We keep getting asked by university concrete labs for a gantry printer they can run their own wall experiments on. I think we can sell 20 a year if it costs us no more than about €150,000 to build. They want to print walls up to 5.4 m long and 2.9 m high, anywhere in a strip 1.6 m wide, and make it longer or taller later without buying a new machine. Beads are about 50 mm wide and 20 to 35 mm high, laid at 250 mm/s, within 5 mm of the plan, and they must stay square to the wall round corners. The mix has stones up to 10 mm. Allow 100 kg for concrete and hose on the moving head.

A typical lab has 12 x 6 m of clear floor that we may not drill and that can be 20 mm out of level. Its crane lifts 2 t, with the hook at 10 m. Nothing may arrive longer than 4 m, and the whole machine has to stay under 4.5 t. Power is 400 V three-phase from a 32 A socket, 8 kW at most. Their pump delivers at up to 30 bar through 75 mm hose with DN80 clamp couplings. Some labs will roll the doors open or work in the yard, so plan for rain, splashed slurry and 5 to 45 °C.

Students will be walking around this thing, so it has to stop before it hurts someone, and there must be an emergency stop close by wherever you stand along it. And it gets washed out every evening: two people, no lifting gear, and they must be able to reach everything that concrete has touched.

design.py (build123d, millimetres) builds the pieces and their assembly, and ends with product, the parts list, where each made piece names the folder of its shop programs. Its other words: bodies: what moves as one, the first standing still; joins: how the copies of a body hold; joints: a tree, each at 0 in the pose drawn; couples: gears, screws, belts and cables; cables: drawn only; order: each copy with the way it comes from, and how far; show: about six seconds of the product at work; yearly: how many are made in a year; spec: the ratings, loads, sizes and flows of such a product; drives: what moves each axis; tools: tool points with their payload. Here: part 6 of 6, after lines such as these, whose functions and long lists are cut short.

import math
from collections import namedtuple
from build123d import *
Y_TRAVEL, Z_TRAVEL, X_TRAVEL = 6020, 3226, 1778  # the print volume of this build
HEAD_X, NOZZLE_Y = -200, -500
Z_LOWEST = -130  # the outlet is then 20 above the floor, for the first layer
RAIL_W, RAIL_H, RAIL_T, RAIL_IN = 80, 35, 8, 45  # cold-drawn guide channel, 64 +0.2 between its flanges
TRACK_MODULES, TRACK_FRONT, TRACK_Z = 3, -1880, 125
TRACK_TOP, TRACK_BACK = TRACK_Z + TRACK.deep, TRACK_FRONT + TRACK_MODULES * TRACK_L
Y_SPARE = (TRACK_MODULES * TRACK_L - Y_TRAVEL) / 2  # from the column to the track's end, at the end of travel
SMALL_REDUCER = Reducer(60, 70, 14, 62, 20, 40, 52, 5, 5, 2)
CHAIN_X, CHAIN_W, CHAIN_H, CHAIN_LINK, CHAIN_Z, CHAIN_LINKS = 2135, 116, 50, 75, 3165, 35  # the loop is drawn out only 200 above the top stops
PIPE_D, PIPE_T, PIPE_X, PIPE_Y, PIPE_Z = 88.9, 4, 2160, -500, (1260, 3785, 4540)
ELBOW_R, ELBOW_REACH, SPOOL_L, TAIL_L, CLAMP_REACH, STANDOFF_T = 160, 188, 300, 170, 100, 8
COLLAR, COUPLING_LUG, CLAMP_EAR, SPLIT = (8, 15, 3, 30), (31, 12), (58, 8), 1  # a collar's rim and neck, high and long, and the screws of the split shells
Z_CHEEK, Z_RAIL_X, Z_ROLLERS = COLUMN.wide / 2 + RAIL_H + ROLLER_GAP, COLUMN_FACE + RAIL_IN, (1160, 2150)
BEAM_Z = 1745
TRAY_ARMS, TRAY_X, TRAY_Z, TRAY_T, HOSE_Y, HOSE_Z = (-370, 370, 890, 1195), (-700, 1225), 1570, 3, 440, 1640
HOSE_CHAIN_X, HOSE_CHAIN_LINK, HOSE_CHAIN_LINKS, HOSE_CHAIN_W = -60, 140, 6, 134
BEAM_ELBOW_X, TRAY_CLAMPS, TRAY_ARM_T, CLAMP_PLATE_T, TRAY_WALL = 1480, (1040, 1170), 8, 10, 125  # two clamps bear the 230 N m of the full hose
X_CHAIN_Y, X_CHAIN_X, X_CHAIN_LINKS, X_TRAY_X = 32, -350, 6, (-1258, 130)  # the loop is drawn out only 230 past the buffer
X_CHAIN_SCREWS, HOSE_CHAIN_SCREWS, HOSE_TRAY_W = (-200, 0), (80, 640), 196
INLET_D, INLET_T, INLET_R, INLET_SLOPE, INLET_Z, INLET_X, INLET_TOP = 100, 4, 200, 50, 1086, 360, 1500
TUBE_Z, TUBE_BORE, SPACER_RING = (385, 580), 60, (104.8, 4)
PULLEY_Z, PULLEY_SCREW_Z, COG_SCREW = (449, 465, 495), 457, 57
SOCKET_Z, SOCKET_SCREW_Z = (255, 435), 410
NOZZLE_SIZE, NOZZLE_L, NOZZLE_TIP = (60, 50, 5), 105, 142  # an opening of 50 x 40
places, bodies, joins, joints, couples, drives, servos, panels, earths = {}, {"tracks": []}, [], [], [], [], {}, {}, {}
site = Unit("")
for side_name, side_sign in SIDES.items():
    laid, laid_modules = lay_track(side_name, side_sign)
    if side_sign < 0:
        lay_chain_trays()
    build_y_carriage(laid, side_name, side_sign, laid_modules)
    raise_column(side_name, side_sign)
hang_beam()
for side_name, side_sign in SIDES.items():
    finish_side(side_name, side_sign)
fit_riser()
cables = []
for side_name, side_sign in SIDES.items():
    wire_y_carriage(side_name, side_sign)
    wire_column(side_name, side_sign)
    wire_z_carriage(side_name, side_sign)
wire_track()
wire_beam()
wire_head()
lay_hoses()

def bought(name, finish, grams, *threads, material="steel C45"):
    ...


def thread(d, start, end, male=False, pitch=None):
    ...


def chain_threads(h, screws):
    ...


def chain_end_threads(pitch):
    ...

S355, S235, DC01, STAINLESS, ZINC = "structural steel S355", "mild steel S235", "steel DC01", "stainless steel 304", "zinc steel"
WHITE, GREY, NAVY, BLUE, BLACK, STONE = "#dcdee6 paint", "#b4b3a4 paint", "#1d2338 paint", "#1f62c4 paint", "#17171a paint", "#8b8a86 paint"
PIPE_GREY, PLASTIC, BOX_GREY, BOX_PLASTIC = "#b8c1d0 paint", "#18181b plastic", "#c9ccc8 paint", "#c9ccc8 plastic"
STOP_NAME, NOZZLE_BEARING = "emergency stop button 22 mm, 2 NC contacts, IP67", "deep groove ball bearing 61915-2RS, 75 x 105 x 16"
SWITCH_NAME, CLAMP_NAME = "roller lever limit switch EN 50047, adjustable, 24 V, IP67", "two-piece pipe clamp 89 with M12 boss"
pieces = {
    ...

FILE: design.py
    "Beam chain": bought("energy chain 98 x 37 inside, R110, with brass inserts", PLASTIC, 940, *chain_threads(CHAIN_H, [(x - X_CHAIN_X, 0) for x in X_CHAIN_SCREWS]), material="PA6-GF30"),
    "Hose chain": bought("energy chain 116 x 110 inside, R500, with brass inserts", PLASTIC, 4200, *chain_threads(HOSE_CHAIN_W, [(x - HOSE_CHAIN_X, 0) for x in HOSE_CHAIN_SCREWS]), material="PA6-GF30"),
    "Chain end": bought("energy chain end bracket 98 wide, with strain relief and brass inserts", PLASTIC, 200, *chain_end_threads(CHAIN_LINK), material="PA6-GF30"),
    "Hose chain end": bought("energy chain end bracket 116 wide, with strain relief and brass inserts", PLASTIC, 750, *chain_end_threads(HOSE_CHAIN_LINK), material="PA6-GF30"),
    "Pipe elbow": bought("concrete pipe elbow DN80, 90 degrees, with collars", PIPE_GREY, 3300, material="cast steel"),
    "Pipe collar": bought("weld-on collar for concrete pipe DN80", PIPE_GREY, 390, material=S355),
    "Inlet collar": bought("weld-on collar for concrete pipe DN90, stainless", BLUE, 440, material=STAINLESS),
    "Pipe coupling shell": bought("concrete pipe clamp coupling DN80, two bolts, half shell", PIPE_GREY, 720, material="cast steel"),
    "Inlet coupling shell": bought("concrete pipe clamp coupling DN90, two bolts, half shell", ZINC, 790, material="cast steel"),
    "Pipe gasket": bought("coupling gasket DN80", "black rubber", 26, material="rubber NBR"),
    "Inlet gasket": bought("coupling gasket DN90", "black rubber", 29, material="rubber NBR"),
    "Hose tail": bought("swaged hose end DN80 for 75 mm concrete hose", ZINC, 2000, material=S355),
    "Inlet hose tail": bought("swaged hose end DN90 for 75 mm concrete hose", ZINC, 2200, material=S355),
    "Pipe clamp": bought(CLAMP_NAME, ZINC, 480, thread(12, (CLAMP_REACH, 0, 0), (CLAMP_REACH - 30, 0, 0)),
                         *[thread(6, (SPLIT / 2, y, 0), (SPLIT / 2 + CLAMP_EAR[1], y, 0)) for y in (-CLAMP_EAR[0], CLAMP_EAR[0])], material=S235),
    "Pipe clamp strap": bought(CLAMP_NAME, ZINC, 260, material=S235),
    "Nozzle bearing inner ring": bought(NOZZLE_BEARING, "steel C45", 190, material="bearing steel 100Cr6"),
    "Nozzle bearing outer ring": bought(NOZZLE_BEARING, "steel C45", 180, material="bearing steel 100Cr6"),
    "Lip seal": bought("radial shaft seal 75 x 90 x 10, pressure type", "black rubber", 30, material="rubber NBR"),
    "Cog": bought("timing pulley 22 teeth HTD 8M, bore 14 with keyway", "steel C45", 520, thread(5, (-18, 0, COG_SCREW), (-SMALL_REDUCER.shaft / 2, 0, COG_SCREW))),
    "Toothed belt": bought("toothed belt HTD 560-8M-20, 8 mm pitch", "black rubber", 65, material="rubber CR"),
    "Screw flight": bought("helicoid flighting 98 x 40 x 70 x 6, hard-faced edge", STAINLESS, 1000, material=STAINLESS),
    "Camera": bought("dome camera IP67, PoE 5 W", "#9c9c9e plastic", 350, thread(6, (0, 0, 0), (0, 0, 16)), material="PC"),
}

joints[:0] = [
    {"name": "Y", "type": "slide", "on": "tracks", "moves": "gantry", "at": [0, 0, TRACK_TOP - RAIL_IN], "axis": [0, 1, 0], "range": [TRACK_FRONT + Y_SPARE, TRACK_BACK - Y_SPARE]},
    {"name": "Z", "type": "slide", "on": "gantry", "moves": "beam", "at": [0, 0, sum(Z_ROLLERS) / 2], "axis": [0, 0, 1], "range": [Z_LOWEST, Z_LOWEST + Z_TRAVEL]},
    {"name": "X", "type": "slide", "on": "beam", "moves": "head", "at": [HEAD_X, 0, BEAM_Z + RAIL_IN], "axis": [1, 0, 0], "range": [-X_TRAVEL / 2 - HEAD_X, X_TRAVEL / 2 - HEAD_X]},
]
product = {
    "name": "Track-mounted gantry concrete printer",
    "yearly": 20,
    "pieces": pieces,
    "bodies": bodies,
    "joins": joins,
    "joints": joints,
    "couples": couples,
    "drives": drives,
    "tools": [{"on": "Nozzle-1", "at": [HEAD_X, NOZZLE_Y, SOCKET_Z[0] - NOZZLE_L], "payload_kg": 100}],  # a full hopper and hose
    "cables": cables,
    "order": site.steps,
    "show": [{"move": {"Z": -100, "X": -420}, "seconds": 1}, {"move": {"X": 1000, "E": -720}, "seconds": 2, "steady": True}, {"move": {"U": 90}, "seconds": 0.5},
             {"move": {"Y": 1200, "E": -1260}, "seconds": 1.5, "steady": True}, {"move": {"Z": 500, "U": 180}, "seconds": 1}, {"move": {"X": 0, "Y": 0, "Z": 0, "U": 0}, "seconds": 1.5}],
    "spec": {
        "grams": 3950000,
        "volts": 400, "watts": 8000, "celsius": [5, 45], "use": "outdoor",
        # Up the riser and along the beam's pipe under the pump's pressure; into the open hopper; and from under the screw, which raises 2 bar, out of the nozzle.
        "flows": [{"of": "concrete", "bar": 30, "in": [PIPE_X + ELBOW_REACH + SPOOL_L - 20, PIPE_Y, PIPE_Z[0] - ELBOW_REACH], "out": [PIPE_X - 2 * ELBOW_REACH, PIPE_Y, PIPE_Z[2] - TAIL_L + 40], "bore": 70},
                  {"of": "concrete", "bar": 30, "in": [BEAM_ELBOW_X, HOSE_Y, HOSE_Z - ELBOW_REACH - TAIL_L + 40], "out": [BEAM_ELBOW_X - ELBOW_REACH - SPOOL_L - TAIL_L + 40, HOSE_Y, HOSE_Z], "bore": 70},
                  {"of": "concrete", "bar": 0, "in": [HEAD_X + INLET_X, NOZZLE_Y, INLET_TOP + TAIL_L - 40], "out": [HEAD_X, NOZZLE_Y, TUBE_Z[1] + 20], "bore": 30},
                  {"of": "concrete", "bar": 2, "in": [HEAD_X, NOZZLE_Y, TUBE_Z[1] + 20], "out": [HEAD_X, NOZZLE_Y, SOCKET_Z[0] - NOZZLE_L + 10], "bore": 30}],
    },
}
